Egg producers with stacked-cage laying houses need someone to walk every aisle daily and look into every tier for dead, weak or non-laying hens. The work is slow, dusty and hard on the lungs, and the top tier is above eye level. They need a battery-driven, wheeled inspection robot that drives the concrete aisle by itself, lights and films the cages on one side, turns at the end and films the other side on the way back. It should measure the air, and let a keeper look round the aisle from the office. People and loose hens share the aisle, so it must stop before it harms them. It must also be possible to stop it by hand from either end.

The air carries ammonia, feathers and fine dust. Between flocks the house is fogged with disinfectant and rinsed.

| Item | Target or limit |
|---|---|
| Yearly volume | 150 |
| Cages to film | four tiers, upper edge 2,700 mm above the floor |
| Height when travelling between houses | 1,900 mm at most |
| Width over everything | 550 mm at most |
| Circle needed to turn round | 1,000 mm at most |
| Mass | 150 kg at most |
| Sensors at the highest viewing point | 5 kg |
| Forward speed | 0.5 m/s |
| Lowest to highest viewing position | 20 s at most |
| Stop from full speed | within 200 mm |
| Ramps, up, down and parked | 10% |
| Floor joints and sills | 10 mm |
| Cross-fall when standing at full height | 10% |
| Supply | 48 V, 250 W on average, 8 h on a charge |
| Air temperature | up to 35 °C |

**Design reasoning**

**What the aisle asks for**

Two limits pull against each other: a view above 2,700 mm, and a height of 1,900 mm between houses. The cameras must rise, and the weight must stay low. The pieces add up to about 139 kg, still to be weighed, so I size the drives for 144 kg with the 5 kg of sensors.

- Ramp: 144 × 9.81 × 0.1 = 141 N. With 3% rolling drag (42 N) it is 184 N, or 92 N a wheel.
- Sill: each caster carries about 173 N. A 75 mm caster needs 0.93 of its load to mount 10 mm, so a pair needs 321 N.

**Getting a camera above the top tier**

| Option | At the brief's limits | Verdict |
|---|---|---|
| Fixed pole | 3,000 tall | fails the 1,900 |
| One moving stage | 1,100 stroke and a fixed column of about 1,390; no station at half lift for the third camera | loses |
| Two moving stages, two motors | works, but a motor and its power leads ride on the mast | loses |
| Two moving stages, one screw and a belt | 650 travel each | chosen |

The screw lifts the middle stage. A toothed belt runs round two idlers on that stage, with one run clamped to the fixed stage and the other to the upper stage, so the head moves twice as far. The height is 1,700 closed and 3,000 open, with the top camera at 2,966. Two cameras stay in the cabinet at 500 and 1,010. The third rides on the middle stage, from 1,323 to 1,973. All four look 20° down.

The moving stages weigh about 11 and 8 kg. The screw force is (11 + 2 × (8 + 5)) × 9.81 = 363 N. A Tr 18 × 4 screw at friction 0.15 needs 0.7 N m for that. The 1.27 N m motor gives 2.5 N m through its 2:1 belt. At 50 mm/s the screw turns at 750 rpm and the motor at 1,500.

A belt hoist would drop both stages if its belt broke. This screw's lead angle is 4.5°, so it holds the middle stage by friction down to a coefficient of about 0.08. The motor's brake backs it up while the drive belt is whole. The upper stage still hangs on the steel-cord stage belt; if that broke, the head would fall by up to 650 onto its rubber stops. Holding the head when that belt breaks is therefore **missed**. A catch on the upper stage must grip the mast when that belt goes slack; its load has to be worked out.

Each moving stage has four size 15 carriages on two rails, 230 apart in height. Braking at 1.5 m/s² with the mast up puts about 18 N m on the upper set, or 80 N across a pair of carriages. Sway will limit the pictures before strength does.

**Turning in the aisle without losing grip**

The drive wheels stand at mid-length, with a caster at each corner. The farthest corner then sweeps a radius of 465. With the driven axle at the better of the two caster lines the radius would be about 630, a circle of 1,260.

Six wheels on an uneven floor would leave a rigid drive wheel hanging, so each drive sits on a trailing arm that swings 5°, or 15 mm, each way. The spring gives 22 N/mm × 21 mm = 462 N. At the wheel that is 462 × 108/170 = 294 N, and about 360 N with the drive's weight. The pivot lies ahead of the axle at axle height, so pulling forward adds 75/170 = 0.44 of the tyre's force to the wheel load.

The arms leave 294 between them, and the battery bay takes 156 of it. Two motors in line with the axles, 126 long each even without a gearbox, would need 252. Right-angle units lie along the bay instead. At 0.5 m/s the wheel turns at 64 rpm and the motor at 2,550 of its 3,000. The ramp needs 92 × 0.075 = 6.9 N m a wheel and the sill 12.0 for the casters and about 17 for the drive wheels themselves, against 21 rated. Two 6005 bearings carry the wheel, so the gearbox carries only torque.

**Stopping for people and hens**

A safety lidar watches 400 ahead. From 0.5 m/s the robot needs 50 for 0.1 s of reaction and 0.5²/(2 × 1.5) = 83 of braking. If the zone is occupied, a speed monitor allows only 0.3 m/s; stopping from that takes 9 for an assumed 0.03 s of reaction and 30 of braking, and the far bumper has 45 of travel. Reverse is held to 0.1 m/s, with a contact edge that stands 17 ahead of the stop button and isolator knob. That edge is 240 wide on a base of 510, and the flanks have none, so stopping before harm in reverse and in turns is **missed**: contact edges must cover the whole near end and both flanks. Stop buttons sit at the near end and on the far part of the roof, one within reach of each end.

**Dust and ammonia**

The mast wears two pleated bellows, parted by a collar on the middle stage. The cabinet stands on a sponge seal with an upstand inside. Two fans draw air through a mat and push it out high in the far panel. The mat holds back feathers and coarse dust, but no ammonia. The steel rails and the brass charge contacts, which can crack in it once their nickel wears through, need metals or coatings still to be chosen. At an estimated 60 m³/h, the 60 W from computer and electronics warms that air by 3 K.

Welded frames and thin covers never match exactly. Base shell and cabinet therefore stand 3 clear of their frames on rubber nuts, with 11 mm holes or slots for M5 screws.

**Pieces and processes at 150 a year**

No dedicated moulds or press tools, apart from a cluster punch for the vents and a die for each of the two mast sections.

| Pieces | Material | Process and what it asks |
|---|---|---|
| Chassis plates, swing arms | S235, 3 to 8 mm | laser, fold, weld, powder coat; tabs locate the plates |
| Deck | 6061, 10 mm | laser, drill, anodise |
| Base shell, cabinet | 304, 1.5 and 1.2 mm | laser, fold or roll, TIG |
| Service and far panels | 304, 1.2 mm | turret punch; one pitch for all vents |
| Blank panels for rinsing | 304, 1.2 mm | laser; outline and screw holes of the vented panels |
| Cabinet frame | 304 tube, 25 × 1.5 | saw, drill, weld |
| Mast stages | 6063 extrusions | saw; rail and carriage seats milled |
| Mast foot, nut block, clamps | 6061 | mill in two or three set-ups |
| Wheel hubs, bearing housings | 6061 | turn, seats in one chucking |
| Axles | C45 | turn, broach, zinc plate |
| Light band | acrylic, 3 mm | laser, bend hot |
| Pod cradle, yoke, tilt arm | PA12 | powder print |
| Panel, lid, fan and hood gaskets | foam | cut flat |

Motors, screw, guides, casters, battery, bellows, cameras, lidar, safety relay and speed monitor are bought.

**Leads that move**

Mast leads run in two drag chains inside the cabinet and the bellows. Leads to the end shells have loops, so a shell can be drawn off 340 and unplugged. The pod's two turning leads lie in a 2.5-turn coil. Sensor, lamp and camera leads end in 10 mm plugs and pass holes of at least 12.

**Assembly and service**

The order is chassis, drives, battery, deck, bench-built mast, frame with electronics, then the cabinet lowered over the mast, bellows, head, shells and panels. The inlet mat pulls out once the service panel is off. The screw is greased through a window in the fixed stage, from the far panel. Changing the battery is slow: rim, near shell, contact edge and bay bar come off first.

**Check against the brief**

| Target | Verdict |
|---|---|
| 150 a year | met: no process needs a larger batch |
| Four tiers to 2,700 | camera height met, 2,966; picture coverage and finding the hens in question to be tested |
| 1,900 high | met, 1,700 |
| 550 wide | met, 545 with casters swung out |
| 1,000 circle | met, about 930 |
| 150 kg | estimated at 139 as drawn and about 142 with the larger battery, before the other changes; to be weighed |
| 5 kg at the top | met for drive force; sway to be tested |
| 0.5 m/s | met, at 64 rpm |
| 20 s lift | met, 13 s plus ramps |
| Stop in 200 | 133 calculated on the level; down a 10% ramp the same braking needs a friction of about 0.54, so speed and braking there have to be worked out; to be tested |
| 10% ramp | torque met; brakes hold 2 × 8/0.075 = 213 N against 141; the far bumper clears the ramp's foot by only 15 − (387 − 242) × 0.1 = 0.5, which weld errors and tyre squash can use up: the bumper must sit higher or reach less far; driving on and grip are to be tested |
| 10 mm sill | 13 clear under the guide sensor; climbing to be tested |
| 10% cross-fall, mast up | estimated to tip at 14°, or 12.6° with the casters swung in, against 5.7°; to be tested |
| 48 V, 250 W, 8 h | **missed**: 48 × 45/250 = 8.6 h to empty, but it docks at 20% charge, after 6.9 h; the battery must hold 250 × 8/(0.8 × 48) = 52.1 Ah at least, some 3 kg more, and room for it has to be found |
| 35 °C, dust, rinsing | 35 °C and dust to be tested; rinsing **missed** with the vented panels on, and to be tested with the blank ones |
| Driving by itself | magnetic guide sensor and lidar drawn; whether the floor can take a magnetic strip is to be asked of the buyer |
| Measuring the air | sensor drawn, with ammonia and carbon dioxide; to be tested |
| View from the office | pod camera and Wi-Fi drawn; the mast hides about 80° ahead on the left, so a view there has to be worked out |

The weak spots stay open. With an arm at full droop, wheel load falls to about 230 N, and reversing up a ramp then needs a friction of nearly 0.5, which wet litter may not give; the spring has to be worked out again. The vent fields are open 4 mm holes, which would let fog and water in. Two blank panels, each with its own gasket, therefore come with the robot. Before the house is fogged or rinsed, the keeper switches the robot off at the isolator and screws them on in place of the vented ones. It stays off until those are back, as its heat has no other way out. The slim base gives the raised mast only a modest tipping margin. With the casters in line with the drive wheels, 370 apart, it would tip at an estimated 12°. They stand 430 apart, which makes it about 14° (tan 12° × 215/185 = 0.247) and leaves (550 − 545)/2 = 2.5 a side for welding errors; what push the mast stands has to be tested. The lidar looks out about 190 above the floor, so a hen lying lower is left to the two forward ultrasonic sensors, which are not safety-rated, and to the bumper. At 0.5 m/s its 45 of travel can't cover 15 + 83 of stopping, so stopping before it harms a lying hen is **missed**. The lidar must look out below such a hen's back, at a height still to be worked out, as a ramp ahead must not trip it.

The model that follows has no catch, larger battery, lower lidar view, added contact edges or higher or shorter far bumper yet. All five hold up its release, as does whatever is still to be worked out or chosen above. The two blank panels are not drawn either; they take their outline and screw holes from the vented ones.

design.py (build123d, millimetres) builds the pieces and their assembly, and ends with product, the parts list, where each made piece names the folder of its shop programs. Its other words: bodies: what moves as one, the first standing still; joins: how the copies of a body hold; joints: a tree, each at 0 in the pose drawn; stops: copies that meet at the end of a range; couples: gears, screws, belts and cables; rolls: how it runs on the floor; springs: their two ends; cables: drawn only; order: each copy with the way it comes from, and how far; show: about six seconds of the product at work; along: threaded on before the wire is fixed; slings: cloth or cord fast to two bodies; yearly: how many are made in a year; spec: the ratings, loads, sizes and flows of such a product; drives: what moves each axis; tools: tool points with their payload; unit: two parts of one bought reducer or screw. Part 1 of 5:

FILE: design.py
"""Poultry house inspection robot: a wheeled base, a stainless cabinet and a telescopic camera mast."""
from functools import cache
from math import asin, copysign, cos, radians, sin, sqrt, tan

from build123d import *


X, Y, Z = Vector(1, 0, 0), Vector(0, 1, 0), Vector(0, 0, 1)
CUT = Mode.SUBTRACT
SIDES = (-1, 1)
PITCH = {2: 0.4, 3: 0.5, 4: 0.7, 5: 0.8, 6: 1, 8: 1.25, 12: 1.75}
CLEAR = {2: 2.4, 3: 3.4, 4: 4.5, 5: 5.5, 6: 6.6, 8: 9}
CLINCH_HOLE = {3: 4.2, 4: 5.4, 5: 6.4, 6: 8.7}
RIVET_HOLE, RIVET_L, RIVET_SINK = {4: 6, 5: 7}, 11, 0.5
STANDOFF_D, STANDOFF_L = 7.1, 4  # a clinch standoff M4
WELL_HOLE, WELL_HEAD, WELL_L, WELL_THREAD = 9.7, 3, 14, 7  # a rubber well nut M5: its head gives 1, and takes up a weldment's width
FLOAT_HOLE, FENDER = 11, (20, 5.3, 1.5)  # an M5 screw floats 3 each way in this hole, under a large washer
LEAD_HOLE, LEAD_POCKET = 12, (15, 1.5)  # an M8 plug passes it; the unit that lies over it has a pocket for the grommet's lip


def corners(a, b, centre=(0, 0)):
    """Four points, a and b to each side of a centre."""
    return [(centre[0] + i * a, centre[1] + j * b) for i in SIDES for j in SIDES]


def circle_of(d, count, start=0):
    return [(d / 2 * cos(radians(start + 360 * k / count)), d / 2 * sin(radians(start + 360 * k / count))) for k in range(count)]


# ---- Base shell
BASE_W, CORNER_R, SHELL_T = 510, 40, 1.5
BASE_L = 650
SKIRT_Z, LEDGE_Z, RIM_Z, DECK_Z = 50, 168, 207, 245
ARCH_X, ARCH_Z, ARCH_R = 122, 105, 28
ARCH_Y = 195  # where the caster arch ends in the side wall
NOTCH_Z, NOTCH_TOP, NOTCH_FOOT = 226, 99, 120
SEAM = 0.25  # half the gap between the near and far shells
SHELL_GAP = WELL_HEAD  # the shells pass the chassis by this all round, and lie only on the heads of its well nuts
SKIRT_SCREW_Y, SKIRT_SCREW_Z, SKIRT_SLOT, RIM_SCREW_Y, RIM_THREAD = (85, 240), 138, (FLOAT_HOLE, 8), (60, 240), 9
BAND_W, BAND_T, BAND_R, BAND_NEAR = 498, 3, 34, 313
BAND_FAR = 262  # set back to give the lidar its view
BAND_TAB, BAND_TAB_AT = 30, 140
SCREEN_W, SCREEN_H, SCREEN_Z, SCREEN_LIP = 101, 78, 108, 4
SWITCH_X, SWITCH_Z, SWITCH_Y, SWITCH_T = 72, 203, BAND_T - BAND_NEAR, 2
SOCKET_Z = 194
LEG_X, CHARGE_UNIT, CHARGE_UNITS_AT = 102, (64, 20, 22), [(-258, 215), (-258, 193)]  # charge diode and charge fuse, on the switch plate's right leg
POWER_AT, RESET_AT = (-147, 220), (120, 118)
RELEASE_AT = (-50, 138)  # the brake release button at the far end
BUMPER_W, BUMPER_Z, BUMPER_H = 240, 31, 32
BUMPER_D, BUMPER_BACK, FAR_BUMPER_W, FAR_BUMPER_D = 35, 3, 500, 60  # the near edge stands ahead of the knobs, and the leading bumper covers both casters
BUMPER_SCREW_X, BUMPER_SCREW_Z, BUMPER_LEAD_X = (-100, 100), 38, 50
LIDAR_Y, LIDAR_SCREWS, LIDAR_BODY, LIDAR_HEAD = 292, corners(24, 24), (60, 60, 41), 26  # its body hangs under the ledge
SONAR_X, SONAR_Y, SONAR_Z = 95, 110, (138, 80)  # two look ahead and one to each side
SONAR_HOLE, SONAR_WINDOW = 18.3, 30  # the side ones stand on the chassis, behind windows in the skirt
CHARGE_Z, CHARGE_X, CHARGE_SCREW_X = 85, 22, 50

# ---- Chassis
PLATE_T, FLOOR_Z = 3, 22
FLOOR_ENDS = (-315, 335)  # the leading bumper stands ahead of the charge contacts
BAY_X, BAY_Y = 78, 205  # half sizes of the battery bay
FLANGE_X, TAB, TAB_Y, TAB_PLAY = 150, 40, (-150, 0, 150), 0.2
RAIL_X, RAIL_Y, RAIL_TAB_Z = BASE_W / 2 - SHELL_T - SHELL_GAP - PLATE_T, 285, (125, 150)
PAD_T, DECK_T, BAR_SCREW_X = 6, 10, (96, 122)
UNDER_DECK = DECK_Z - DECK_T
DECK_SCREWS = [(i * 125, y) for i in SIDES for y in (-180, -120, 120, 180)]
BATTERY_H, MAT_T, STRAP_Y, STRAP_SCREW_Z, STRAP_SLIDE = 173, 2, 120, 215, 4
BATTERY_Z = FLOOR_Z + PLATE_T + MAT_T
STRAP_PLAY = (0, 1)  # the near strap presses on the battery; the far one only guides it, and stays when it is changed
BATTERY_SOCKET, BATTERY_PLUG_L = (-36, -BAY_Y + 0.5, 184), 36
GROMMETS, GROMMET_D = [(-170, -178), (-35, -178), (35, -178), (170, -178)], 30
GROMMET_WAYS = [*circle_of(15, 8), (0, 0)]
MOTOR_LEADS, POWER_LEADS, SIGNAL_LEADS = {8: 7}, {4: 5, 6: 4, 7: 5, 8: 6}, {0: 4, 1: 4, 2: 4, 3: 4, 4: 4, 5: 4.5, 6: 5, 7: 4, 8: 6}  # the ways that are pierced, and their leads
JUNCTION_Y, JUNCTION_SCREW_X, JUNCTION_H, PORT_PITCH = 232, 66, 30, 15
GUIDE_Y, GUIDE_SCREW_X = 270, 60

# ---- Wheels
TRACK, CASTER_D, CASTER_H = 370, 75, 105
CASTER_X, CASTER_Y, CASTER_TRAIL, CASTER_T, CASTER_HOLES = 215, 262, 20, 4, (22, 35)  # wider than the drive wheels, to steady the mast: 545 when swung out
WHEEL_D, WHEEL_W, TYRE_T = 150, 40, 10
AXLE_Z = WHEEL_D / 2
# Each arm trails from a pivot at axle height, so that pulling ahead loads its wheel and braking eases it, by 0.44 of the tyre's force.
ARM_X, ARM_T, PIVOT_Y, PIVOT_Z, SWING = 155, 8, 170, AXLE_Z, 5  # outer face of the swing arm, and its angle each way
ARM_HALF = (44, 25)  # the arm's half height at axle and pivot
CHEEK_Y, CHEEK_Z, CHEEK_T = (92, 195), (55, 126), 8  # laps the side rail from inside
BOSS_D, BOSS_L, BOSS_SPIGOT, PIVOT_THREAD = 28, 20, 20, 12
BOSS_X = BAY_X + PLATE_T + BOSS_L
PIVOT_D, BUSH_D, BUSH_FLANGE, TUBE_D, TUBE_X = 16, 20, 2, 28, (103.2, 199.8)
SERVO_SPIGOT, SERVO_CIRCLE, SERVO_SHAFT = 50, 70, 14  # IEC 60 mm servo flange
SERVO_HOLES = circle_of(SERVO_CIRCLE, 4, 45)
HUB_FLANGE, HUB_SEAT, HUB_L, AXLE_FLANGE, WHEEL_WEB = 6, 3, 38, (39.5, 46.5), 5.5  # from the arm outward
WHEEL_HOLES = circle_of(45, 4, 45)
SPRING_X, SPRING_Y, SEAT_Z, SEAT_T = 122, 62, 114, 6
SPRING_D, SPRING_WIRE, SPRING_COILS, SPRING_FREE = 38, 5, 8, 133  # 460 N as fitted; 360 N on the wheel, with the drive's weight
ROD_D, RING_D, RING_H, ROD_TOP = 12, 26, 12, UNDER_DECK - PLATE_T
ROD_SLOT = (27, 14)  # the seat clears the rod with either buffer squeezed
SEAT_RISE = (PIVOT_Y - SPRING_Y + RING_D / 2) * tan(radians(SWING))
BUMP_Z = round(PIVOT_Z + SEAT_RISE - (PIVOT_Z - SEAT_Z - SEAT_T) / cos(radians(SWING)), 1)
DROOP_Z = round(PIVOT_Z - SEAT_RISE - (PIVOT_Z - SEAT_Z) / cos(radians(SWING)), 1)

# ---- Cabinet
CAB_W, CAB_TOP, CAB_CHAMFER, CAB_T, SHOULDER_X, SLOPE = 440, 1100, 50, 1.2, 65, 50
CAB_L = 540
SEAL_FOOT, SEAL_OUT, SEAL_IN, SEAL_H, SEAL_SQUEEZE = 2, 1.5, 2.5, 12, 0.6  # the walls stand on a seal, whose upstand presses on their inside
PANEL_X, PANEL_Z, PANEL_SHOULDER, PANEL_LAP = 152, (259, 1068), 56, 20
FOAM_T, PANEL_GAP = 4, STANDOFF_L - CAB_T  # the panels meet their standoffs when the gaskets are squeezed by 30%
PANEL_SCREWS = [(-116, 269), (116, 269), (-142, 529), (142, 529), (-142, 797), (142, 797), (-116, 1058), (25, 1058), (95, 1006)]
VENT_D, VENT_PITCH, VENT_COLUMNS, INLET = 4, 12, 20, (291, 42, 8)  # a vent field: its lowest row, its rows, and the rows of its cut corner
OUTLET, OUTLET_MAT = (800, 22, 0), (250, 142, 10)  # high in the far panel, so that the air passes the electronics box
LIGHT_Y, LIGHT_Z, LIGHT_L, LIGHT_SCREWS = -205, 677, 800, (-370, 0, 370)
LIGHT_LEAD = -330
WHIP_AT, TEE_AT = (51, -200), (-103, -200)
TOP_STOP_AT, BACKING_T = (-65, 232), 3
AIR_ALONG, AIR_Y, AIR_SCREWS = 63, -190, [(0, -25), (0, 25)]
CAMERA_Y, CAMERA_Z, CAMERA_TILT, CAMERA_STAND = -168, (500, 1010), 20, 42
CAMERA_HALF, CAMERA_LOCK, CAMERA_FOOT, WINDOW_D, BRACKET_T = 17, 12, [(32, -9), (32, 9)], 32, 2
WINDOW_DROP = round(CAMERA_STAND * tan(radians(CAMERA_TILT)))

# ---- Cabinet frame and electronics
TUBE, TUBE_WALL, TUBE_R, SOLE_T = 25, 1.5, 3, 6
POST_GAP = WELL_HEAD  # the cabinet passes the posts by this, and lies only on the heads of their well nuts
POST_X, POST_Y, RUNG_Z = CAB_W / 2 - CAB_T - POST_GAP - TUBE / 2, (-109.5, 103.5), (572, 884)
POST_L, POST_SCREW_Z = RUNG_Z[1] + TUBE / 2 - DECK_Z - SOLE_T, (300, 830)
RUNG_TOP = RUNG_Z[1] + TUBE / 2
BRACE_T, BRACE_Z, BRACE_U, BRACE_SLIDE = 3, RUNG_TOP + 22, 45, 6  # the far rung stands 5 clear of the mast, and a slotted angle spans the gap
SOLE_X, SOLE_SCREW_Y = 183, [sum(POST_Y) / 2 + y for y in (-74, 0, 74)]
BOX_W, BOX_H, BOX_D, BOX_T, BOX_LIP, BOX_Z, BOX_Y = 226, 440, 108, 1.5, 18, 775, POST_Y[0] - TUBE / 2
BOX_SCREWS = [(i * 34, z - BOX_Z) for z in RUNG_Z for i in SIDES]
LID_T, LID_GAP, LID_SCREWS = 2, STANDOFF_L - BOX_T, [(i * (BOX_W / 2 + 10), y) for i in SIDES for y in (-168, -56, 56, 168)] + corners(50, BOX_H / 2 + 10)
ENTRY_W, ENTRY_D, ENTRY_AT, LANE = 184, 22, 86, 15
BACK_T, SEAL_T = 8, 1
BACK_Y = BOX_Y - BOX_T - BACK_T
NETWORK_AT, BOARD_AT, RAILS_AT = (80, 160), (-54, 58), {"rail": (0, -35), "signal rail": (-27, 165)}
COMPUTER_AT, COMPUTER = (100, 150), (90, 134, 50)  # it stands on the deck, which takes its 40 W
CONVERTERS_AT, DRIVES_AT = [(28, 55), (80, 55)], [(x, -142) for x in (-68, 0, 68)]
EARS = {"computer": (0, 73), "network": (0, 45), "converter": (0, 38), "drive": (0, 50), "rail": (98, 0), "signal rail": (69, 0), "charge": (38, 0)}
BOARD_W, BOARD_H, BOARD_T, BOARD_HOLES, STANDOFF_H = 100, 80, 1.6, corners(45, 35), 16
FAN_X, FAN_Z, FAN_T, FAN_WAY, FAN_HOLES = 61, 414, 3, 114, corners(52.5, 52.5)
FILTER_W, FILTER_H, FILTER_T, TRAY_T = 252, 264, 15, 1.5  # the filter tray covers the whole inlet field
FAN_Y = FILTER_T + TRAY_T - CAB_L / 2
FAN_FOOT, TRAY_SCREWS = [(i * 100, FAN_Y + 38) for i in SIDES], [(0, FAN_Z + j * 72) for j in SIDES]

# ---- Mast
MAST_X, BELLOWS_W, PLEAT = -65, 256, 30
BELLOWS_D = 250
LOWER_PLEATS, UPPER_PLEATS, CLOTH = 18, 23, 1.5
STROKE, RAISED = 650, 100  # travel of each stage, and how far each stands out
STAGE_W, STAGE_D, CHORD, FACE_T, WALL_T, RIB_T, WEB_T, PORT_BOSS = 180, 40, 42, 2.5, 2.5, 7, 3.5, 13  # depth and faces as milled
SEAT_DEEP, WEB_SKIM, SEAT_R = 2, 0.5, 5  # what the mill takes off the extrusion under rails and carriages, and off the web under the screw's blocks
GROOVE, CARRIAGE_SEAT, CARRIAGE_L = (7.5, 8), (17, 17.5, 70), 57  # from the middle to the datum flank and to the free one; the seat's length
TROUGH_U = -4  # here the upper stage's web steps back for the drag chain
CHORD_X, GUIDE_H = (STAGE_W - CHORD) / 2, 24  # height of a size 15 rail with its carriage
STAGE_Y = STAGE_D + GUIDE_H
FOOT_T = 20
FIXED_Z, FIXED_L, MIDDLE_Z, MIDDLE_L, UPPER_Z, UPPER_L = DECK_Z + FOOT_T, 1000, 290 + RAISED, 985, 325 + 2 * RAISED, 1295
TRACK_L, TRACK_PITCH, TRACK_END, TRACK_SEAT, FIXED_TRACK, MIDDLE_TRACK = 940, 60, 20, 7.2, 55, 35
TRACK_HOLES = [TRACK_END + k * TRACK_PITCH for k in range(16)]
MIDDLE_CARRIAGES, UPPER_CARRIAGES, CARRIAGE_HOLES = (60, 290), (30, 260), corners(13, 13)
SCREW_X, SCREW_Y, MOTOR_Y = -45, 36, 125
SCREW_D, LEAD = 18, 4  # Tr 18 x 4: at a lead angle of 4.5 degrees it holds the mast without belt or brake
SCREW_U = SCREW_X - MAST_X
NUT_AT, NUT_BLOCK_H, NUT_HOLES, NUT_BLOCK_HOLES = 45, 50, circle_of(38, 4, 45), corners(17, 15, (0, 25))
BUFFER_H, TOP_BUFFER_H, SUPPORT_H, SUPPORT_HOLES = 25, 10, 40, corners(15, 12, (0, 20))
SUPPORT_Z = MIDDLE_Z + NUT_AT + NUT_BLOCK_H + STROKE - RAISED + TOP_BUFFER_H
THRUST_H, SHIM_T, CAP_T, CAP_HOLES = 16, 0.5, 4, corners(17, 17)
CAP_SEAL = (24, 16, 3)  # keeps the screw's spent grease off the bearings
MOTOR_PLATE_T, MOTOR_PLATE_HOLES, PULLEY_Z, PULLEY_H, TEETH = 6, corners(42, 20), 215, 22, (18, 36)
FOOT_SCREWS = [(MAST_X + i * 97, y) for i in SIDES for y in (-20, 110, 162)]
FOOT_DOWELS, DOWEL_PRESS, DOWEL_SLIP, DOWEL_SLOT = [(MAST_X - 97, 20), (MAST_X + 97, 20)], 5.98, 6.02, (9, 6.06, 10)
STAGE_DOWELS, PIN_PRESS, PIN_SLIP, PIN_SLOT = [(i * CHORD_X, 13) for i in SIDES], 3.98, 4.02, (7, 4.06, 10)  # they set the rails to the screw
DOWEL_DEEP, GREASE_WINDOW, GREASE_Z = 8, (40, 80, 8), 520  # the lead screw is greased through the fixed stage, from the far panel
BELT_U, BELT_W, BELT_T, IDLER_D, IDLER_W, IDLER_AT = -27, 16, 2.7, 44, 22, (35, 945)
CLAMP_Z = (1120, UPPER_Z + 95, 1050)  # the belt's first end on the fixed stage, its middle on the upper stage, and its second end
CLAMP_HOLES, CLAMP_MOUNTS, CLAMP_SLIDE = corners(12.3, 20), (-15, 15), 6
TOOTH_H, TOOTH_PITCH, BELT_SQUEEZE = 1.2, 5, 0.1  # AT5
CLAMP_Y, CHANNEL_DEEP = IDLER_D / 2 + TOOTH_H, BELT_T - TOOTH_H - BELT_SQUEEZE  # the plate's crests stand at the roots of the belt's teeth, and the channel takes only its back
CLAMP_H = STAGE_Y - WEB_T / 2 - CLAMP_Y
STOP_BLOCK, STOP_SCREWS, STOP_PAD_T = (32, 18, 24), (-6, 6), 12  # the ends of the upper stage's travel
STOP_Z = UPPER_Z - RAISED + UPPER_CARRIAGES[0] - CARRIAGE_L / 2 - STOP_PAD_T - STOP_BLOCK[2] / 2
# The nut's flange and its block lie flush, and pass the switches at 1.75 as one target. Its lower edge trips one, and its upper edge the other, just before the buffer.
NUT_FLANGE, NUT_FLAT, LIMIT_EARLY = 10, 20, 2
LIMIT_Z = (MIDDLE_Z + NUT_AT - RAISED - NUT_FLANGE + LIMIT_EARLY, MIDDLE_Z + NUT_AT - RAISED + NUT_BLOCK_H + STROKE - LIMIT_EARLY)
CHAIN_T, CHAIN_W, CHAIN_WALL, CHAIN_LINK, CHAIN_SCREWS, CHAIN_PILOT = 14, 24, 2, 20, (10, 30), 2.8
CHAIN_FOOT_Y = WALL_T - STAGE_D / 2  # the floor of the upper stage's trough
CHAIN_SPAN = (76, STAGE_Y - CHAIN_FOOT_Y - WEB_T / 2 - CHAIN_T)  # the upper chain hangs 10 wider than its least bend
CHAIN_BEND_Z, CHAIN_ENDS_Z = (390, 600), ((490, 850), (910, 690))  # the lower chain, then the upper one
CHAIN_U, WAY_AT, WAY_Y = 20, 140, -9.5  # the cables cross the middle stage's chord
RING_T, RING_L, RING_OPENING, COLLAR_T, HEAD_T = 2, 280, (196, 190), 6, 4
NECK = (BELLOWS_W - 2 * (PLEAT - CLOTH), BELLOWS_D - 2 * (PLEAT - CLOTH))  # over the bellows' inner folds
CUFF_T = CLOTH + RING_T  # a cuff with its frame
RING_SCREWS = [(x, j * 133) for x in (-92, 24, 92) for j in SIDES]
COLLAR_Z, HEAD_Z = MIDDLE_Z + MIDDLE_L, UPPER_Z + UPPER_L
LAMP_AT, LAMP_SCREWS = (-91, -177), [(-12, 0), (12, 0)]
COLLAR_CAMERA, HEAD_CAMERA, HEAD_WAY, HEAD_WAY_D = (-96, 195), (-84, 0), (20, -62), 16
DUCT_W, DUCT_Y, LAMP_DUCT, CAMERA_DUCT = 10, -30, (-105, -151), (-60, 157)
DUCT_BEND, DUCT_NOSE = 9, 2.5  # the lamp duct's inner wall stops short of the leads' bend, in a round nose
DUCT_SEAL_Y, DUCT_SEAL_L, DUCT_PAIR = 121, 30, 2.2  # each duct is plugged between the cuffs; the lamp's two leads lie side by side
HOOD_H, HOOD_T, HEAD_LIGHT_L, HEAD_LIGHT_Z, HEAD_LIGHT_LEAD = 76, 1.5, 200, 61, -30
HOOD_LIP, HOOD_GAP = (RING_L - BELLOWS_D) / 2, STANDOFF_L - HOOD_T  # the hood meets its spacers when its gasket is squeezed by 38%

# ---- Pod
POD_X, POD_Y, POD_Z, POD_D, POD_H, DOME_D, DOME_TOP = 163, -100, 1145, 84, 76, 71, 1286
POD_BORE, DOME_SEAT, POD_THREAD, POD_SCREWS, CRADLE_SCREWS = 64, 4, 11, circle_of(74, 3, 60), [(0, -20), (0, 20)]
SHELF_X, SHELF_T, SHELF_WAY = 68, 4, 35
SHELF_FOOT, DOUBLER_T = corners(11, 30, (SHELF_WAY, 0)), 2.5
POD_WAY, POD_WAY_D = 23, 12
POD_LEADS = {3: 2, 2: -2}  # each lead's diameter, and its place across the pod's grommets
COIL_TURNS, COIL_R, COIL_FLOOR, COIL_POST = 2.5, (13.5, 25.5), 1.5, (28, 31)  # the pod's leads lie in a clock spring on the yoke
SERVO_EARS, SERVO_EAR_Z, HORN_HOLES = [(-22, 0), (11, 0)], (-11, -9), circle_of(13, 4)
PAN_Z, TILT_Z, TILT_Y = 1205, DOME_TOP - DOME_D / 2, 14  # faces of the two servo horns


# ======== Modelling helpers
def at(origin, way=Z, x=None):
    """A place whose z axis points along way."""
    return Plane(origin, x_dir=x or (Y if abs(Vector(way).X) > 0.99 else X), z_dir=way).location


def block(x0, x1, y0, y1, z0, z1, mode=Mode.ADD):
    with Locations(((x0 + x1) / 2, (y0 + y1) / 2, (z0 + z1) / 2)):
        Box(abs(x1 - x0), abs(y1 - y0), abs(z1 - z0), mode=mode)


def boss(d, points, way, length, mode=Mode.ADD):
    with Locations(*[at(p, way) for p in points]):
        Cylinder(d / 2, length, align=(Align.CENTER, Align.CENTER, Align.MIN), mode=mode)


def holes(d, points, way, depth):
    boss(d, points, way, depth, CUT)


def tapped(size, points, way, depth):
    """Blind threads, drilled three pitches deeper."""
    holes(size, points, way, depth)
    holes(round(size - PITCH[size] + 0.001, 1), points, way, depth + 3 * PITCH[size])


def level(points, z):
    return [(x, y, z) for x, y in points]


def upright(points, y):
    return [(x, y, z) for x, z in points]


def moved(points, by):
    return [(a + by[0], b + by[1]) for a, b in points]


def turned(*profile):
    """Revolves a half section of (radius, z) points about z."""
    with BuildSketch(Plane.XZ) as half:
        Polygon(*profile, align=None)
    revolve(half.sketch, Axis.Z)


def folded(points, t, plane=Plane.XY):
    """The section of a sheet bent at an inside radius of t. The points run along one face, with the metal to their left."""
    face = [Vector(p) for p in points]
    left = [Z.cross(b - a).normalized() for a, b in zip(face, face[1:])]
    back = [p + (m + n) * (t / (1 + m.dot(n))) for p, m, n in zip(face, [left[0], *left], [*left, left[-1]])]
    outside = [m.cross(n).Z > 0 for m, n in zip(left, left[1:])]
    with BuildSketch(plane) as section:
        with BuildLine():
            FilletPolyline(*face, radius=[2 * t if o else t for o in outside])
            FilletPolyline(*back, radius=[t if o else 2 * t for o in outside])
            Line(face[0], back[0])
            Line(face[-1], back[-1])
        make_face()
    return section.sketch


def hoop(width, reach, radius, t, z):
    """In plan, the near half of a band with round corners."""
    with BuildSketch(Plane.XY.offset(z)) as plan:
        RectangleRounded(width, 2 * reach, radius)
        RectangleRounded(width - 2 * t, 2 * (reach - t), radius - t, mode=CUT)
        with Locations((0, reach - SEAM)):
            Rectangle(2 * width, 2 * reach, mode=CUT)
    return plan.sketch


def tray(length, width, depth, t, lip_x, lip_y):
    """A folded box, open toward +z, with outward lips."""
    # The corner seams and their reliefs are welded shut and dressed flat; the beads are not drawn
    for half, other, lip, plane in ((length / 2, width / 2, lip_x, Plane.XZ), (width / 2, length / 2, lip_y, Plane.YZ)):
        wall = [(half, 0), (half, depth - t), (half + lip, depth - t)] if lip else [(half, 0), (half, depth)]
        extrude(folded([(-a, b) for a, b in wall[::-1]] + wall, t, plane), other - 2 * t, both=True)
        with BuildSketch(plane) as wings:
            with Locations((half - t / 2, 3 * t), (t / 2 - half, 3 * t)):
                Rectangle(t, depth - (6 if lip else 3) * t, align=(Align.CENTER, Align.MIN))
        extrude(wings.sketch, other - t - 0.2, both=True)


def flanged_tray(length, width, depth, t, lip):
    """A tray whose four lips run on into the corners, under the whole of a gasket."""
    tray(length, width, depth, t, lip, lip)
    with BuildSketch(Plane.XY.offset(depth)) as lips:
        RectangleRounded(length + 2 * lip, width + 2 * lip, lip)
        Rectangle(length + 2 * t, 2 * width, mode=CUT)
        with Locations([(0, j * (width + lip + t) / 2) for j in SIDES]):
            Rectangle(length + 2 * t - 1, lip - t)
    extrude(lips.sketch, -t)


def flange_outline(length, width, lip, screws, hole):
    with BuildSketch() as plan:
        RectangleRounded(length + 2 * lip, width + 2 * lip, lip)
        with Locations(screws):
            Circle(hole / 2, mode=CUT)
    return plan.sketch


def flange_gasket(length, width, lip, screws):
    with BuildSketch() as plan:
        add(flange_outline(length, width, lip, screws, STANDOFF_D + 0.4))
        Rectangle(length, width, mode=CUT)
    extrude(plan.sketch, FOAM_T / 2, both=True)


def ears(kind, centre=(0, 0)):
    return [(centre[0] + i * EARS[kind][0], centre[1] + i * EARS[kind][1]) for i in SIDES]


def under_roof(x):
    """Height of the shoulder's underside."""
    return CAB_TOP - CAB_T / cos(radians(SLOPE)) - (x - SHOULDER_X) * tan(radians(SLOPE))


DOWNHILL = Vector(cos(radians(SLOPE)), 0, -sin(radians(SLOPE)))
SHOULDER = Plane((SHOULDER_X, 0, CAB_TOP), x_dir=DOWNHILL, z_dir=DOWNHILL.cross(Y))


def on_shoulder(points, height=0):
    return [SHOULDER.from_local_coords((a, y, height)) for a, y in points]


# ======== Chassis: plates joined by tabs and welded
def make_floor_plate():
    side, lip, (near, far) = BAY_X + PLATE_T, BUMPER_Z + BUMPER_H / 2, FLOOR_ENDS
    with BuildPart() as floor:
        extrude(folded([(near, lip), (near, FLOOR_Z), (far, FLOOR_Z), (far, lip)], PLATE_T, Plane.YZ), ARCH_X - 6, both=True)
        block(-BAY_X, BAY_X, near, near + 2 * PLATE_T + 1, FLOOR_Z, lip, CUT)  # the battery slides out here
        with BuildSketch(Plane.XY.offset(FLOOR_Z)):
            with Locations((side + 40, 0), (-side - 40, 0)):
                RectangleRounded(80, 2 * BAY_Y + 90, 20)  # room for the drives
            with Locations([(i * side, y) for i in SIDES for y in TAB_Y]):
                Rectangle(2 * PLATE_T + TAB_PLAY, TAB + TAB_PLAY)
            with Locations((0, GUIDE_Y)):
                Circle(LEAD_HOLE / 2)
        extrude(amount=PLATE_T, mode=CUT)
        holes(CLINCH_HOLE[4], [(i * GUIDE_SCREW_X, GUIDE_Y, FLOOR_Z) for i in SIDES], Z, PLATE_T)
        holes(CLINCH_HOLE[5], [(x, near, BUMPER_SCREW_Z) for x in BUMPER_SCREW_X], Y, far - near)
        holes(LEAD_HOLE, [(BUMPER_LEAD_X, far, BUMPER_SCREW_Z)], -Y, PLATE_T)
    return floor.part


def make_side_panel():
    foot, nose = FLOOR_Z + PLATE_T, -FLOOR_ENDS[0] - 2 * PLATE_T - 1
    with BuildPart() as panel:
        extrude(folded([(BAY_X + PLATE_T, ARCH_Z), (BAY_X + PLATE_T, ROD_TOP), (FLANGE_X, ROD_TOP)], PLATE_T, Plane.XZ), BAY_Y, both=True)
        with BuildSketch(Plane.YZ.offset(BAY_X)):
            Polygon((-nose, foot), (nose, foot), (nose, SKIRT_Z - 2), (BAY_Y + 45, ARCH_Z), (-BAY_Y - 45, ARCH_Z), (-nose, SKIRT_Z - 2), align=None)
            with Locations([(y, foot) for y in TAB_Y]):
                Rectangle(TAB, 2 * PLATE_T)
        extrude(amount=PLATE_T)
        with BuildSketch(Plane.YZ.offset(BAY_X)):
            with Locations((0, 125)):
                RectangleRounded(150, 130, 20)
            with Locations([(j * PIVOT_Y, PIVOT_Z) for j in SIDES]):
                Circle((BOSS_SPIGOT + TAB_PLAY) / 2)
            with Locations([(j * STRAP_Y, STRAP_SCREW_Z) for j in SIDES]):
                SlotCenterToCenter(STRAP_SLIDE, CLEAR[5], rotation=90)  # the near strap is pressed down on the battery
        extrude(amount=PLATE_T, mode=CUT)
        holes(CLINCH_HOLE[6], [(x, y, UNDER_DECK) for x, y in DECK_SCREWS if x > 0], -Z, PLATE_T)
        holes(CLEAR[8], [(SPRING_X, j * SPRING_Y, UNDER_DECK) for j in SIDES], -Z, PLATE_T)
    return panel.part


def make_bulkhead():
    """One stands at each corner of the battery bay, whose ends stay open."""
    tab = RAIL_X + PLATE_T
    with BuildPart() as bulkhead:
        with BuildSketch(Plane.XZ):
            Polygon((BAY_X, ARCH_Z), (RAIL_X, ARCH_Z), (RAIL_X, RAIL_TAB_Z[0]), (tab, RAIL_TAB_Z[0]), (tab, RAIL_TAB_Z[1]), (RAIL_X, RAIL_TAB_Z[1]),
                    (RAIL_X, LEDGE_Z - 5), (200, LEDGE_Z - 5), (185, UNDER_DECK), (BAY_X, UNDER_DECK), align=None)
            with Locations((140, 170)):
                RectangleRounded(56, 60, 12, mode=CUT)
        extrude(amount=PLATE_T / 2, both=True)
    return bulkhead.part


def make_side_rail():
    low, high = ARCH_Z + PAD_T, LEDGE_Z - SHELL_T - SHELL_GAP
    hanging = Vector(PIVOT_Y, PIVOT_Z) + Vector(-PIVOT_Y, AXLE_Z - PIVOT_Z).rotate(Axis.Z, SWING)
    with BuildPart() as rail:
        with BuildSketch(Plane.YZ):
            with Locations((0, (low + high) / 2)):
                Rectangle(2 * RAIL_Y, high - low)
            with Locations([(j * (BAY_Y + PLATE_T / 2), sum(RAIL_TAB_Z) / 2) for j in SIDES]):
                Rectangle(PLATE_T + TAB_PLAY, RAIL_TAB_Z[1] - RAIL_TAB_Z[0] + TAB_PLAY, mode=CUT)
            with Locations(hanging):
                Circle(WHEEL_D / 2 + 4, mode=CUT)  # with the robot jacked up 15, the wheel comes off through this arch
        extrude(amount=PLATE_T / 2, both=True)
        holes(WELL_HOLE, [(-PLATE_T, j * y, SKIRT_SCREW_Z) for j in SIDES for y in SKIRT_SCREW_Y], X, 2 * PLATE_T)
    return rail.part


def make_pivot_cheek():
    """Carries the outer end of a pivot pin, which floats in it endways, and a side sonar."""
    with BuildPart() as cheek:
        with BuildSketch(Plane.YZ):
            with Locations((sum(CHEEK_Y) / 2, sum(CHEEK_Z) / 2)):
                RectangleRounded(CHEEK_Y[1] - CHEEK_Y[0], CHEEK_Z[1] - CHEEK_Z[0], 10)
        extrude(amount=CHEEK_T / 2, both=True)
        holes(PIVOT_D, [(-CHEEK_T, PIVOT_Y, PIVOT_Z)], X, 2 * CHEEK_T)
        holes(SONAR_HOLE, [(-CHEEK_T, SONAR_Y, SONAR_Z[1])], X, 2 * CHEEK_T)
    return cheek.part


PIVOT_BOSS = [(BOSS_SPIGOT / 2 - 0.5, -PLATE_T), (BOSS_SPIGOT / 2, 0.5 - PLATE_T), (BOSS_SPIGOT / 2, 0), (BOSS_D / 2, 0), (BOSS_D / 2, BOSS_L - 0.5), (BOSS_D / 2 - 0.5, BOSS_L)]


def make_pivot_boss():
    """Welded into a side panel; the pivot pin is screwed home against its face."""
    with BuildPart() as seat:
        turned((0, -PLATE_T), *PIVOT_BOSS, (0, BOSS_L))
        holes(PIVOT_THREAD, [(0, 0, BOSS_L)], -Z, BOSS_L + PLATE_T)
    return seat.part


BAR_Y = (BAY_Y + PLATE_T, JUNCTION_Y + 20)
BAR_SCREWS = [(i * x, JUNCTION_Y) for i in SIDES for x in BAR_SCREW_X]


def make_caster_pad():
    inset = SHELL_T + SHELL_GAP
    with BuildPart() as pad:
        with BuildSketch():
            RectangleRounded(BASE_W - 2 * inset, BASE_L - 2 * inset, CORNER_R - inset)
            with Locations((BAY_X, BAR_Y[0])):
                Rectangle(BASE_W, BASE_L, align=Align.MIN, mode=Mode.INTERSECT)
            with Locations((0, BAR_Y[1])):
                RectangleRounded(TRACK - 82, 120, 25, align=(Align.CENTER, Align.MIN), mode=CUT)
        extrude(amount=PAD_T / 2, both=True)
        holes(CLEAR[8], level(corners(*CASTER_HOLES, (CASTER_X, CASTER_Y)), -PAD_T / 2), Z, PAD_T)
        holes(6, level(BAR_SCREWS[2:], -PAD_T / 2), Z, PAD_T)
    return pad.part


def make_bay_bar():
    """Ties two caster pads together and shuts the battery in."""
    with BuildPart() as bar:
        block(-BAR_SCREW_X[1] - 12, BAR_SCREW_X[1] + 12, BAR_Y[0] + 3, BAR_Y[1], 0, PAD_T)
        block(3 - BAY_X, BAY_X - 3, BAY_Y + 0.5, JUNCTION_Y, 0, PAD_T)
        fillet(bar.edges().filter_by(Axis.Z), 2)
        holes(CLEAR[6] + 0.4, level(BAR_SCREWS, 0), Z, PAD_T)
        holes(4, [(i * JUNCTION_SCREW_X, JUNCTION_Y, 0) for i in SIDES], Z, PAD_T)
    return bar.part


def make_battery_mat():
    """The battery slides in on it."""
    with BuildPart() as mat:
        with BuildSketch():
            RectangleRounded(2 * BAY_X - 12, 2 * BAY_Y - 16, 6)
        extrude(amount=MAT_T)
    return mat.part


def make_battery_strap():
    screw = STRAP_SCREW_Z - BATTERY_Z - BATTERY_H
    with BuildPart() as strap:
        extrude(folded([(-BAY_X, screw + 9), (-BAY_X, 0), (BAY_X, 0), (BAY_X, screw + 9)], PLATE_T, Plane.XZ), 15, both=True)
        holes(CLINCH_HOLE[5], [(-BAY_X, 0, screw)], X, 2 * BAY_X)
    return strap.part


RIM_SCREWS = [(Vector(i * (BASE_W / 2 - SHELL_T), j * y, DECK_Z - DECK_T / 2), i * X) for j in SIDES for i in SIDES for y in RIM_SCREW_Y]
RIM_SCREWS += [(Vector(0, j * (BASE_L / 2 - SHELL_T), DECK_Z - DECK_T / 2), j * Y) for j in SIDES]
SOLE_SCREWS = [(i * SOLE_X, y) for i in SIDES for y in SOLE_SCREW_Y]


def make_deck():
    with BuildPart() as deck:
        with BuildSketch():
            RectangleRounded(BASE_W - 2 * SHELL_T, BASE_L - 2 * SHELL_T, CORNER_R - SHELL_T)
            with Locations((SCREW_X, 84)):
                RectangleRounded(112, 168, 10, mode=CUT)  # the lift's belt drive hangs here
            with Locations(GROMMETS):
                Circle(GROMMET_D / 2, mode=CUT)
        extrude(amount=-DECK_T)
        with Locations(DECK_SCREWS):
            CounterSinkHole(CLEAR[6] / 2, 6.72, DECK_T, 90)
        holes(16, [(i * SPRING_X, SPRING_Y, 0) for i in SIDES], -Z, DECK_T)
        holes(6, level(FOOT_SCREWS + SOLE_SCREWS, 0), -Z, DECK_T)
        holes(DOWEL_PRESS, level(FOOT_DOWELS, 0), -Z, DECK_T)
        holes(4, level(FAN_FOOT + ears("computer", COMPUTER_AT), 0), -Z, DECK_T)
        for mouth, out in RIM_SCREWS:
            tapped(4, [mouth - Z * DECK_Z], -out, RIM_THREAD)
    return deck.part


# ======== Drive wheels on sprung swing arms
def make_swing_arm():
    """Its origin lies on the axle."""
    pivot, seat = (PIVOT_Y, PIVOT_Z - AXLE_Z), (SPRING_Y, SEAT_Z + SEAT_T / 2 - AXLE_Z)
    deep, slim = ARM_HALF
    with BuildPart() as arm:
        with BuildSketch(Plane.YZ):
            with BuildLine():
                Polyline((-deep, -deep), (deep, -deep), (PIVOT_Y + slim, -slim), (PIVOT_Y + slim, slim), (seat[0] + 27, seat[1] + 15), (seat[0] - 27, seat[1] + 15), (-deep, deep - 8), close=True)
            fillet(make_face().vertices(), 15)
            with Locations(pivot):
                Circle((TUBE_D + TAB_PLAY) / 2, mode=CUT)
            with Locations(seat):
                Rectangle(20 + TAB_PLAY, SEAT_T + TAB_PLAY, mode=CUT)
        extrude(amount=ARM_T / 2, both=True)
        holes(SERVO_SPIGOT, [(-ARM_T, 0, 0)], X, 2 * ARM_T)
        holes(CLEAR[5], [(-ARM_T, y, z) for y, z in SERVO_HOLES], X, 2 * ARM_T)
    return arm.part


def make_spring_seat():
    reach = ARM_X - ARM_T - SPRING_X
    with BuildPart() as seat:
        with BuildSketch() as plan:
            Rectangle(2 * reach, SPRING_D + 10)
            fillet(plan.vertices().group_by(Axis.X)[0], 15)
            with Locations((reach, 0)):
                Rectangle(2 * ARM_T - 2, 20)
            SlotOverall(*ROD_SLOT, rotation=90, mode=CUT)
        extrude(amount=SEAT_T)
    return seat.part


def make_pivot_tube():
    length = TUBE_X[1] - TUBE_X[0]
    with BuildPart() as tube:
        turned((BUSH_D / 2, 0.5), (BUSH_D / 2 + 0.5, 0), (TUBE_D / 2, 0), (TUBE_D / 2, length), (BUSH_D / 2 + 0.5, length), (BUSH_D / 2, length - 0.5))
    return tube.part


# The pin's shoulder and its clip alone set the arm's end play, at 0.6. It stands 2.5 through its cheek, so the chassis may be 2 wider or narrower.
PIVOT_CLIP, PIVOT_L, PIVOT_STUD, PIVOT_RELIEF = TUBE_X[1] + BUSH_FLANGE + 0.4 - BOSS_X, RAIL_X + 2.5 - BOSS_X, 18, 3.5
PIVOT_SOCKET, SOCKET_AF, SOCKET_DEEP, SOCKET_DRILLED = 8, 8.1, 8, 12
PIVOT_STUD_END = [(4.7, -PIVOT_STUD), (PIVOT_THREAD / 2, 1.3 - PIVOT_STUD), (PIVOT_THREAD / 2, -PIVOT_RELIEF), (4.7, -PIVOT_RELIEF), (4.7, 0)]
PIVOT_JOURNAL = [(7.68, 0), (7.98, 0.3), (7.98, PIVOT_CLIP), (6, PIVOT_CLIP), (6, PIVOT_CLIP + 1.35), (7.98, PIVOT_CLIP + 1.35), (7.98, PIVOT_L - 0.3), (7.68, PIVOT_L)]


def make_pivot_pin():
    """Its origin is the shoulder that is drawn against the boss, with thread lock."""
    with BuildPart() as pin:
        turned((0, -PIVOT_STUD), *PIVOT_STUD_END, *PIVOT_JOURNAL, (0, PIVOT_L))
        holes(PIVOT_SOCKET, [(0, 0, PIVOT_L)], -Z, SOCKET_DRILLED)
        with BuildSketch(Plane.XY.offset(PIVOT_L)):
            RegularPolygon(SOCKET_AF / 2, 6, major_radius=False)  # for an ISO 2936 key of 8
        extrude(amount=-SOCKET_DEEP, mode=CUT)
    return pin.part


HUB_CLIP = HUB_SEAT + 24
HOUSING_OUTSIDE = [(24.48, -3.5), (24.98, -3), (24.98, 0), (42, 0), (42, HUB_FLANGE), (29, HUB_FLANGE), (29, HUB_L - 1), (28, HUB_L)]
HOUSING_INSIDE = [(24, HUB_L), (23.5, HUB_L - 0.5), (23.5, HUB_CLIP + 1.85), (24.75, HUB_CLIP + 1.85), (24.75, HUB_CLIP), (23.5, HUB_CLIP), (23.5, HUB_SEAT), (20.5, HUB_SEAT), (20.5, -3.5)]


def make_bearing_housing():
    """Takes two 6005 bearings, a DIN 472 ring and a lip seal."""
    with BuildPart() as housing:
        turned(*HOUSING_OUTSIDE, *HOUSING_INSIDE)
        holes(CLEAR[5], level(SERVO_HOLES, 0), Z, HUB_FLANGE)
    return housing.part


AXLE_OUTSIDE = [(12, -4), (12.5, -3.5), (12.5, HUB_SEAT - 1.3), (11.95, HUB_SEAT - 1.3), (11.95, HUB_SEAT), (12.5, HUB_SEAT), (12.5, HUB_CLIP), (14, HUB_CLIP), (15, HUB_CLIP + 2),
                (15, AXLE_FLANGE[0]), (30, AXLE_FLANGE[0]), (30, AXLE_FLANGE[1]), (12.48, AXLE_FLANGE[1]), (12.48, AXLE_FLANGE[1] + 2.5), (11.98, AXLE_FLANGE[1] + 3)]
KEY_W, KEY_TOP = 5, 9.3  # DIN 6885 keyway in a bore of 14


def make_axle():
    end = AXLE_OUTSIDE[-1][1]
    with BuildPart() as axle:
        turned(*AXLE_OUTSIDE, (SERVO_SHAFT / 2, end), (SERVO_SHAFT / 2, -3.5), (SERVO_SHAFT / 2 + 0.5, -4))
        block(0, KEY_TOP, -KEY_W / 2, KEY_W / 2, -4, end, CUT)
        holes(6, level(WHEEL_HOLES, AXLE_FLANGE[0]), Z, AXLE_FLANGE[1] - AXLE_FLANGE[0])
    return axle.part


TYRE_AT, RIM_R, WEB_OUT = TRACK / 2 - ARM_X - WHEEL_W / 2, WHEEL_D / 2 - TYRE_T, AXLE_FLANGE[1] + WHEEL_WEB
WHEEL_OUTSIDE = [(RIM_R - 1, TYRE_AT), (RIM_R, TYRE_AT + 1), (RIM_R, WEB_OUT - 1), (RIM_R - 1, WEB_OUT)]
WHEEL_INSIDE = [(12.5, WEB_OUT), (12.5, AXLE_FLANGE[1] + 0.5), (13, AXLE_FLANGE[1]), (RIM_R - 9, AXLE_FLANGE[1]), (RIM_R - 6, AXLE_FLANGE[1] - 3), (RIM_R - 6, TYRE_AT)]


def make_wheel_hub():
    with BuildPart() as hub:
        turned(*WHEEL_OUTSIDE, *WHEEL_INSIDE)
        holes(CLEAR[6], level(WHEEL_HOLES, AXLE_FLANGE[1]), Z, WHEEL_WEB)
    return hub.part


ROD_L, ROD_THREAD = ROD_TOP - DROOP_Z + RING_H, 16


def make_spring_rod():
    with BuildPart() as rod:
        turned((0, 0), (ROD_D / 2 - 0.5, 0), (ROD_D / 2, 0.5), (ROD_D / 2, ROD_L - 0.5), (ROD_D / 2 - 0.5, ROD_L), (0, ROD_L))
        tapped(8, [(0, 0, 0)], Z, ROD_THREAD)
        tapped(8, [(0, 0, ROD_L)], -Z, ROD_THREAD)
    return rod.part


SLEEVE_L = ROD_TOP - BUMP_Z - RING_H
SLEEVE_OUTSIDE, SLEEVE_BORE = [(12, 0), (13.5, 4), (13.5, SLEEVE_L)], ROD_D + 0.3


def make_spring_guide():
    with BuildPart() as guide:
        turned((SLEEVE_BORE / 2, 0), *SLEEVE_OUTSIDE, (SLEEVE_BORE / 2, SLEEVE_L))
    return guide.part


SPRING_FITTED = ROD_TOP - SEAT_Z - SEAT_T


def make_wheel_spring():
    with BuildPart() as spring:
        boss(SPRING_D, [(0, 0, 0)], Z, SPRING_FITTED)
        holes(SPRING_D - 2 * SPRING_WIRE, [(0, 0, 0)], Z, SPRING_FITTED)
    return spring.part


# ======== Base shell. The far halves are drawn like the near ones and turned round.
def skirt():
    """The lower shell with its caster arches and screw holes."""
    extrude(hoop(BASE_W, BASE_L / 2, CORNER_R, SHELL_T, SKIRT_Z), LEDGE_Z - SKIRT_Z)
    with BuildSketch(Plane.XZ.offset(BASE_L / 2 - CORNER_R)) as ends:
        with Locations([(i * (ARCH_X + 100), 0) for i in SIDES]):
            RectangleRounded(200, 2 * ARCH_Z, ARCH_R)
    extrude(ends.sketch, CORNER_R, mode=CUT)
    with BuildSketch(Plane.YZ) as sides:
        with Locations((-ARCH_Y - 100, 0)):
            RectangleRounded(200, 2 * ARCH_Z, ARCH_R)
        with Locations((CORNER_R - BASE_L / 2, 0)):
            Rectangle(200, BASE_L, align=(Align.MAX, Align.CENTER), mode=CUT)
        with Locations([(-y, SKIRT_SCREW_Z) for y in SKIRT_SCREW_Y]):
            SlotOverall(*SKIRT_SLOT)
    extrude(sides.sketch, BASE_W, both=True, mode=CUT)


def make_near_skirt():
    with BuildPart() as shell:
        skirt()
        with BuildSketch(Plane.XZ.offset(BASE_L / 2)):
            with Locations((0, SCREEN_Z)):
                RectangleRounded(SCREEN_W - 2 * SCREEN_LIP + 0.6, SCREEN_H - 2 * SCREEN_LIP + 0.6, 1)
            with Locations(RESET_AT):
                Circle(8.1)
        extrude(amount=-SHELL_T, mode=CUT)
    return shell.part


def make_far_skirt():
    with BuildPart() as shell:
        skirt()
        holes(SONAR_HOLE, [(i * SONAR_X, -BASE_L / 2, SONAR_Z[0]) for i in SIDES], Y, SHELL_T)
        holes(SONAR_WINDOW, [(-BASE_W, -SONAR_Y, SONAR_Z[1])], X, 2 * BASE_W)
        holes(16.2, [(-RELEASE_AT[0], -BASE_L / 2, RELEASE_AT[1])], Y, SHELL_T)
        holes(CLEAR[4], [(i * CHARGE_SCREW_X, -BASE_L / 2, CHARGE_Z) for i in SIDES], Y, SHELL_T)
        with BuildSketch(Plane.XZ.offset(BASE_L / 2)):
            with Locations((0, CHARGE_Z)):
                SlotCenterToCenter(2 * CHARGE_X, 26)
        extrude(amount=-SHELL_T, mode=CUT)
    return shell.part


def band_tabs(reach, play=0.0):
    with BuildSketch(Plane.XY.offset(LEDGE_Z)) as tabs:
        with Locations([(i * BAND_TAB_AT, BAND_T / 2 - reach) for i in SIDES]):
            Rectangle(BAND_TAB + 2 * play, BAND_T + play)
        with Locations([(i * (BAND_W - BAND_T) / 2, -TAB) for i in SIDES]):
            Rectangle(BAND_T + play, BAND_TAB + 2 * play)
    return tabs.sketch


def ledge(reach, opening):
    """The top of a skirt, slotted for the light band."""
    with BuildSketch(Plane.XY.offset(LEDGE_Z)) as plan:
        RectangleRounded(BASE_W - 2 * SHELL_T, BASE_L - 2 * SHELL_T, CORNER_R - SHELL_T)
        RectangleRounded(BAND_W - 22, 2 * opening, 20, mode=CUT)
        with Locations((0, -SEAM)):
            Rectangle(BASE_W, BASE_L, align=(Align.CENTER, Align.MIN), mode=CUT)
    extrude(plan.sketch, -SHELL_T)
    extrude(band_tabs(reach, 0.4), -SHELL_T, mode=CUT)


def make_near_ledge():
    with BuildPart() as plate:
        ledge(BAND_NEAR, 280)
    return plate.part


def make_far_ledge():
    with BuildPart() as plate:
        ledge(BAND_FAR, 245)
        holes(CLEAR[4], level(moved(LIDAR_SCREWS, (0, -LIDAR_Y)), LEDGE_Z), -Z, SHELL_T)
        holes(2 * LIDAR_HEAD + 1, [(0, -LIDAR_Y, LEDGE_Z)], -Z, SHELL_T)
    return plate.part


def band(reach):
    extrude(hoop(BAND_W, reach, BAND_R, BAND_T, LEDGE_Z), UNDER_DECK - LEDGE_Z - 0.8)
    extrude(band_tabs(reach), -SHELL_T)


def make_near_light_band():
    with BuildPart() as diffuser:
        band(BAND_NEAR)
        with BuildSketch(Plane.XZ.offset(BAND_NEAR)):
            with Locations((0, LEDGE_Z)):
                RectangleRounded(100, 2 * (SOCKET_Z + 17 - LEDGE_Z), 4)
            with Locations([(i * SWITCH_X, SWITCH_Z) for i in SIDES]):
                Circle(18)
            with Locations(POWER_AT):
                Circle(9.5)
        extrude(amount=-BAND_T, mode=CUT)
    return diffuser.part


def make_far_light_band():
    with BuildPart() as diffuser:
        band(BAND_FAR)
    return diffuser.part


def rim():
    extrude(hoop(BASE_W, BASE_L / 2, CORNER_R, SHELL_T, RIM_Z), DECK_Z - RIM_Z)
    for mouth, out in RIM_SCREWS:
        if mouth.Y < 0:
            holes(CLEAR[4], [mouth], out, SHELL_T)

def make_near_rim():
    with BuildPart() as strip:
        rim()
        with BuildSketch(Plane.XZ.offset(BASE_L / 2)) as notch:
            Polygon((-NOTCH_FOOT, RIM_Z), (NOTCH_FOOT, RIM_Z), (NOTCH_TOP, NOTCH_Z), (-NOTCH_TOP, NOTCH_Z), align=None)
            fillet(notch.vertices().group_by(Axis.Y)[-1], 12)
            with Locations(POWER_AT):
                Circle(8.1)
        extrude(amount=-SHELL_T, mode=CUT)
    return strip.part


def make_far_rim():
    with BuildPart() as strip:
        rim()
    return strip.part


CHARGE_UNIT_SCREWS = [p for centre in CHARGE_UNITS_AT for p in ears("charge", centre)]


def make_switch_plate():
    """Its two legs lead a blow on the stop button into the bulkheads."""
    half, back = LEG_X, -BAR_Y[0] - 0.6
    with BuildPart() as plate:
        extrude(folded([(SWITCH_Y, NOTCH_Z + 1), (SWITCH_Y, LEDGE_Z), (SWITCH_Y + 24, LEDGE_Z)], SWITCH_T, Plane.YZ), half - 2 * SWITCH_T, both=True)
        extrude(folded([(-half, back), (-half, SWITCH_Y), (half, SWITCH_Y), (half, back)], SWITCH_T, Plane.XY.offset(NOTCH_Z + 1)), 46, dir=-Z)
        holes(22.3, [(i * SWITCH_X, SWITCH_Y, SWITCH_Z) for i in SIDES] + [(0, SWITCH_Y, SOCKET_Z)], Y, SWITCH_T)  # IEC 60947 panel holes
        holes(CLINCH_HOLE[4], [(LEG_X, y, z) for y, z in CHARGE_UNIT_SCREWS], -X, SWITCH_T)
    return plate.part


SCREEN_DEEP, SCREEN_SCREWS = 30, [(-30, 0), (30, 0)]
SCREEN_DRAW = 0.5  # the clamp's web stands off the screen's back, so that its screws draw the bezel onto the skirt


def make_screen_clamp():
    half, back = SCREEN_W / 2, SCREEN_DEEP + SCREEN_DRAW + SHELL_T
    with BuildPart() as clamp:
        extrude(folded([(half, -SHELL_T), (half, -back), (-half, -back), (-half, -SHELL_T)][::-1], SHELL_T, Plane.XZ), 15, both=True)
        holes(CLEAR[4], level(SCREEN_SCREWS, -back), Z, SHELL_T)
    return clamp.part


CHARGE_PLAN, CHARGE_T, CONTACT_D, CONTACT_SUNK, CONTACT_PLAY = (120, 44, 8), 12, 26, 3, 0.4


def make_charge_block():
    with BuildPart() as insulator:
        with BuildSketch():
            RectangleRounded(*CHARGE_PLAN)
        extrude(amount=CHARGE_T)
        with Locations([(i * CHARGE_X, 0, CHARGE_T) for i in SIDES]):
            CounterBoreHole((8 + CONTACT_PLAY) / 2, (CONTACT_D + CONTACT_PLAY) / 2, CONTACT_SUNK)
        holes(4, [(i * CHARGE_SCREW_X, 0, 0) for i in SIDES], Z, CHARGE_T)
    return insulator.part


CONTACT = [(0, -22), (3.2, -22), (4, -21.2), (4, -7), (3.1, -7), (3.1, -4), (4, -4), (4, 0), (CONTACT_D / 2, 0), (CONTACT_D / 2, 4), (CONTACT_D / 2 - 1, 5), (0, 5)]


def make_charge_contact():
    with BuildPart() as contact:
        turned(*CONTACT)
    return contact.part


# ======== Cabinet
def panel_outline(inset=0):
    """The service panel seen from the near end, drawn in by inset."""
    side, top = PANEL_X - inset, PANEL_Z[1] - inset
    knee = PANEL_SHOULDER - inset * tan(radians(SLOPE / 2))
    return [(-side, PANEL_Z[0] + inset), (side, PANEL_Z[0] + inset), (side, top - (side - knee) * tan(radians(SLOPE))), (knee, top), (-side, top)]


def cabinet_wall():
    """The near half of the octagon, with the opening for a service panel. Each facet is cut square to its own face."""
    x, y, top = CAB_W / 2, CAB_L / 2, CAB_TOP - CAB_T
    knee, flat = SHOULDER_X - CAB_T * tan(radians(SLOPE / 2)), x - CAB_CHAMFER
    plan = [(-x, 0), (-x, CAB_CHAMFER - y), (-flat, -y), (flat, -y), (x, CAB_CHAMFER - y), (x, 0)]
    foot = DECK_Z + SEAL_FOOT - SEAL_SQUEEZE
    extrude(folded(plan, CAB_T, Plane.XY.offset(foot)), top - foot, dir=Z)
    with BuildSketch(Plane.XZ.offset(y)) as front:
        Polygon((knee - 1, top), (knee + 1, under_roof(knee + 1)), (flat, under_roof(flat)), (flat, top), align=None)
        with BuildSketch() as opening:
            Polygon(*panel_outline(PANEL_LAP), align=None)
            fillet(opening.vertices(), 8)
        with Locations(PANEL_SCREWS):
            Circle(STANDOFF_D / 2)
    extrude(front.sketch, 2 * CAB_T, both=True, mode=CUT)
    with BuildSketch(Plane((flat, -y, 0), x_dir=(1, 1, 0), z_dir=(1, -1, 0))) as facet:
        width = CAB_CHAMFER * sqrt(2)
        Polygon((-1, under_roof(flat - sqrt(0.5))), (width, under_roof(x)), (width, top), (-1, top), align=None)
    extrude(facet.sketch, 3 * CAB_T, both=True, mode=CUT)
    block(x - 3 * CAB_T, x, CAB_CHAMFER - y - 1, 0, under_roof(x), top, CUT)
    holes(4, [(flat - 0.3, 0.7 - y, under_roof(flat + 1.2)), (x - 0.7, CAB_CHAMFER - y + 0.3, under_roof(x))], Z, 10)  # reliefs where the slope crosses a bend


def make_near_wall():
    with BuildPart() as wall:
        cabinet_wall()
        left = -CAB_W / 2
        holes(FLOAT_HOLE, [(left, POST_Y[0], z) for z in POST_SCREW_Z], X, CAB_W)
        holes(CLEAR[4] + 1, [(left, LIGHT_Y, LIGHT_Z + z) for z in LIGHT_SCREWS], X, CAB_T)
        holes(LEAD_HOLE, [(left, LIGHT_Y, LIGHT_Z + LIGHT_LEAD)], X, CAB_T)
        holes(WINDOW_D, [(left, CAMERA_Y, z - WINDOW_DROP) for z in CAMERA_Z], X, CAB_T)
        holes(CLEAR[4], [(left, CAMERA_Y + a, z + b) for z in CAMERA_Z for a, b in CAMERA_FOOT], X, CAB_T)
    return wall.part


def make_far_wall():
    with BuildPart() as wall:
        cabinet_wall()
        mirror(about=Plane.XZ, mode=Mode.REPLACE)
        holes(FLOAT_HOLE, [(-CAB_W / 2, POST_Y[1], z) for z in POST_SCREW_Z], X, CAB_W)
    return wall.part


def make_roof():
    x, y = CAB_W / 2, CAB_L / 2
    run = (x - SHOULDER_X + CAB_T * sin(radians(SLOPE))) / cos(radians(SLOPE))
    eave = SHOULDER.from_local_coords((run, 0, 0))
    with BuildPart() as roof:
        extrude(folded([(eave.X, eave.Z), (SHOULDER_X, CAB_TOP), (-x, CAB_TOP)], CAB_T, Plane.XZ), y, both=True)
        with BuildSketch(Plane.XY.offset(CAB_TOP)):
            with Locations((-x, -y), (-x, y)):
                RegularPolygon(CAB_CHAMFER, 4)
            with Locations((MAST_X, 0)):
                RectangleRounded(*RING_OPENING, 4)
            with Locations(moved(RING_SCREWS, (MAST_X, 0))):
                Circle(CLINCH_HOLE[4] / 2)
            with Locations(WHIP_AT, TEE_AT):
                Circle(4.2)
            with Locations(TOP_STOP_AT):
                Circle(22.3 / 2)
        extrude(amount=-CAB_T, mode=CUT)
        with BuildSketch(SHOULDER):
            Polygon((run - CAB_CHAMFER / cos(radians(SLOPE)), -y), (run, -y), (run, CAB_CHAMFER - y), align=None)
            mirror(about=Plane.XZ)
            with Locations(moved(AIR_SCREWS, (AIR_ALONG, AIR_Y))):
                Circle(CLEAR[4] / 2)
            with Locations(moved(SHELF_FOOT, (0, POD_Y))):
                Circle(CLEAR[4] / 2)
            with Locations((AIR_ALONG, AIR_Y)):
                Circle(LEAD_HOLE / 2)
            with Locations((SHELF_WAY, POD_Y)):
                Circle(8)  # cable way
        extrude(amount=-CAB_T, mode=CUT)
    return roof.part


def make_shoulder_doubler():
    """Carries the pod from the roof's fold to its eave."""
    with BuildPart() as doubler:
        with BuildSketch():
            with Locations((4, 0)):
                RectangleRounded(226, 100, 5, align=(Align.MIN, Align.CENTER))
        extrude(amount=DOUBLER_T)
        holes(CLEAR[4], level(SHELF_FOOT, 0), Z, DOUBLER_T)
        holes(28, [(SHELF_WAY, 0, 0)], Z, DOUBLER_T)
    return doubler.part


def make_stop_backing():
    """Spreads a blow on the upper stop button."""
    with BuildPart() as backing:
        spacer(60, 22.3, BACKING_T)
    return backing.part


def vent_rows(field):
    """The first hole and the number of holes in each row of a staggered field, whose lower right corner may be cut off."""
    low, rows, corner = field
    return [(((row % 2 / 2 - (VENT_COLUMNS - 0.5) / 2) * VENT_PITCH, low + row * VENT_PITCH / 2), VENT_COLUMNS - max(corner - row // 2 * 2, 0) // 2) for row in range(rows)]


def vented_panel(field):
    vents = [(x + k * VENT_PITCH, z) for (x, z), count in vent_rows(field) for k in range(count)]
    rounds = [(VENT_D, p) for p in vents] + [(CLEAR[4], p) for p in PANEL_SCREWS]
    extrude(Face(Wire.make_polygon(panel_outline()), [Wire.make_circle(d / 2, Plane((*p, 0))) for d, p in rounds]), CAB_T, dir=Z, clean=False)


def make_service_panel():
    with BuildPart() as panel:
        vented_panel(INLET)
    return panel.part


def make_far_panel():
    with BuildPart() as panel:
        vented_panel(OUTLET)
    return panel.part
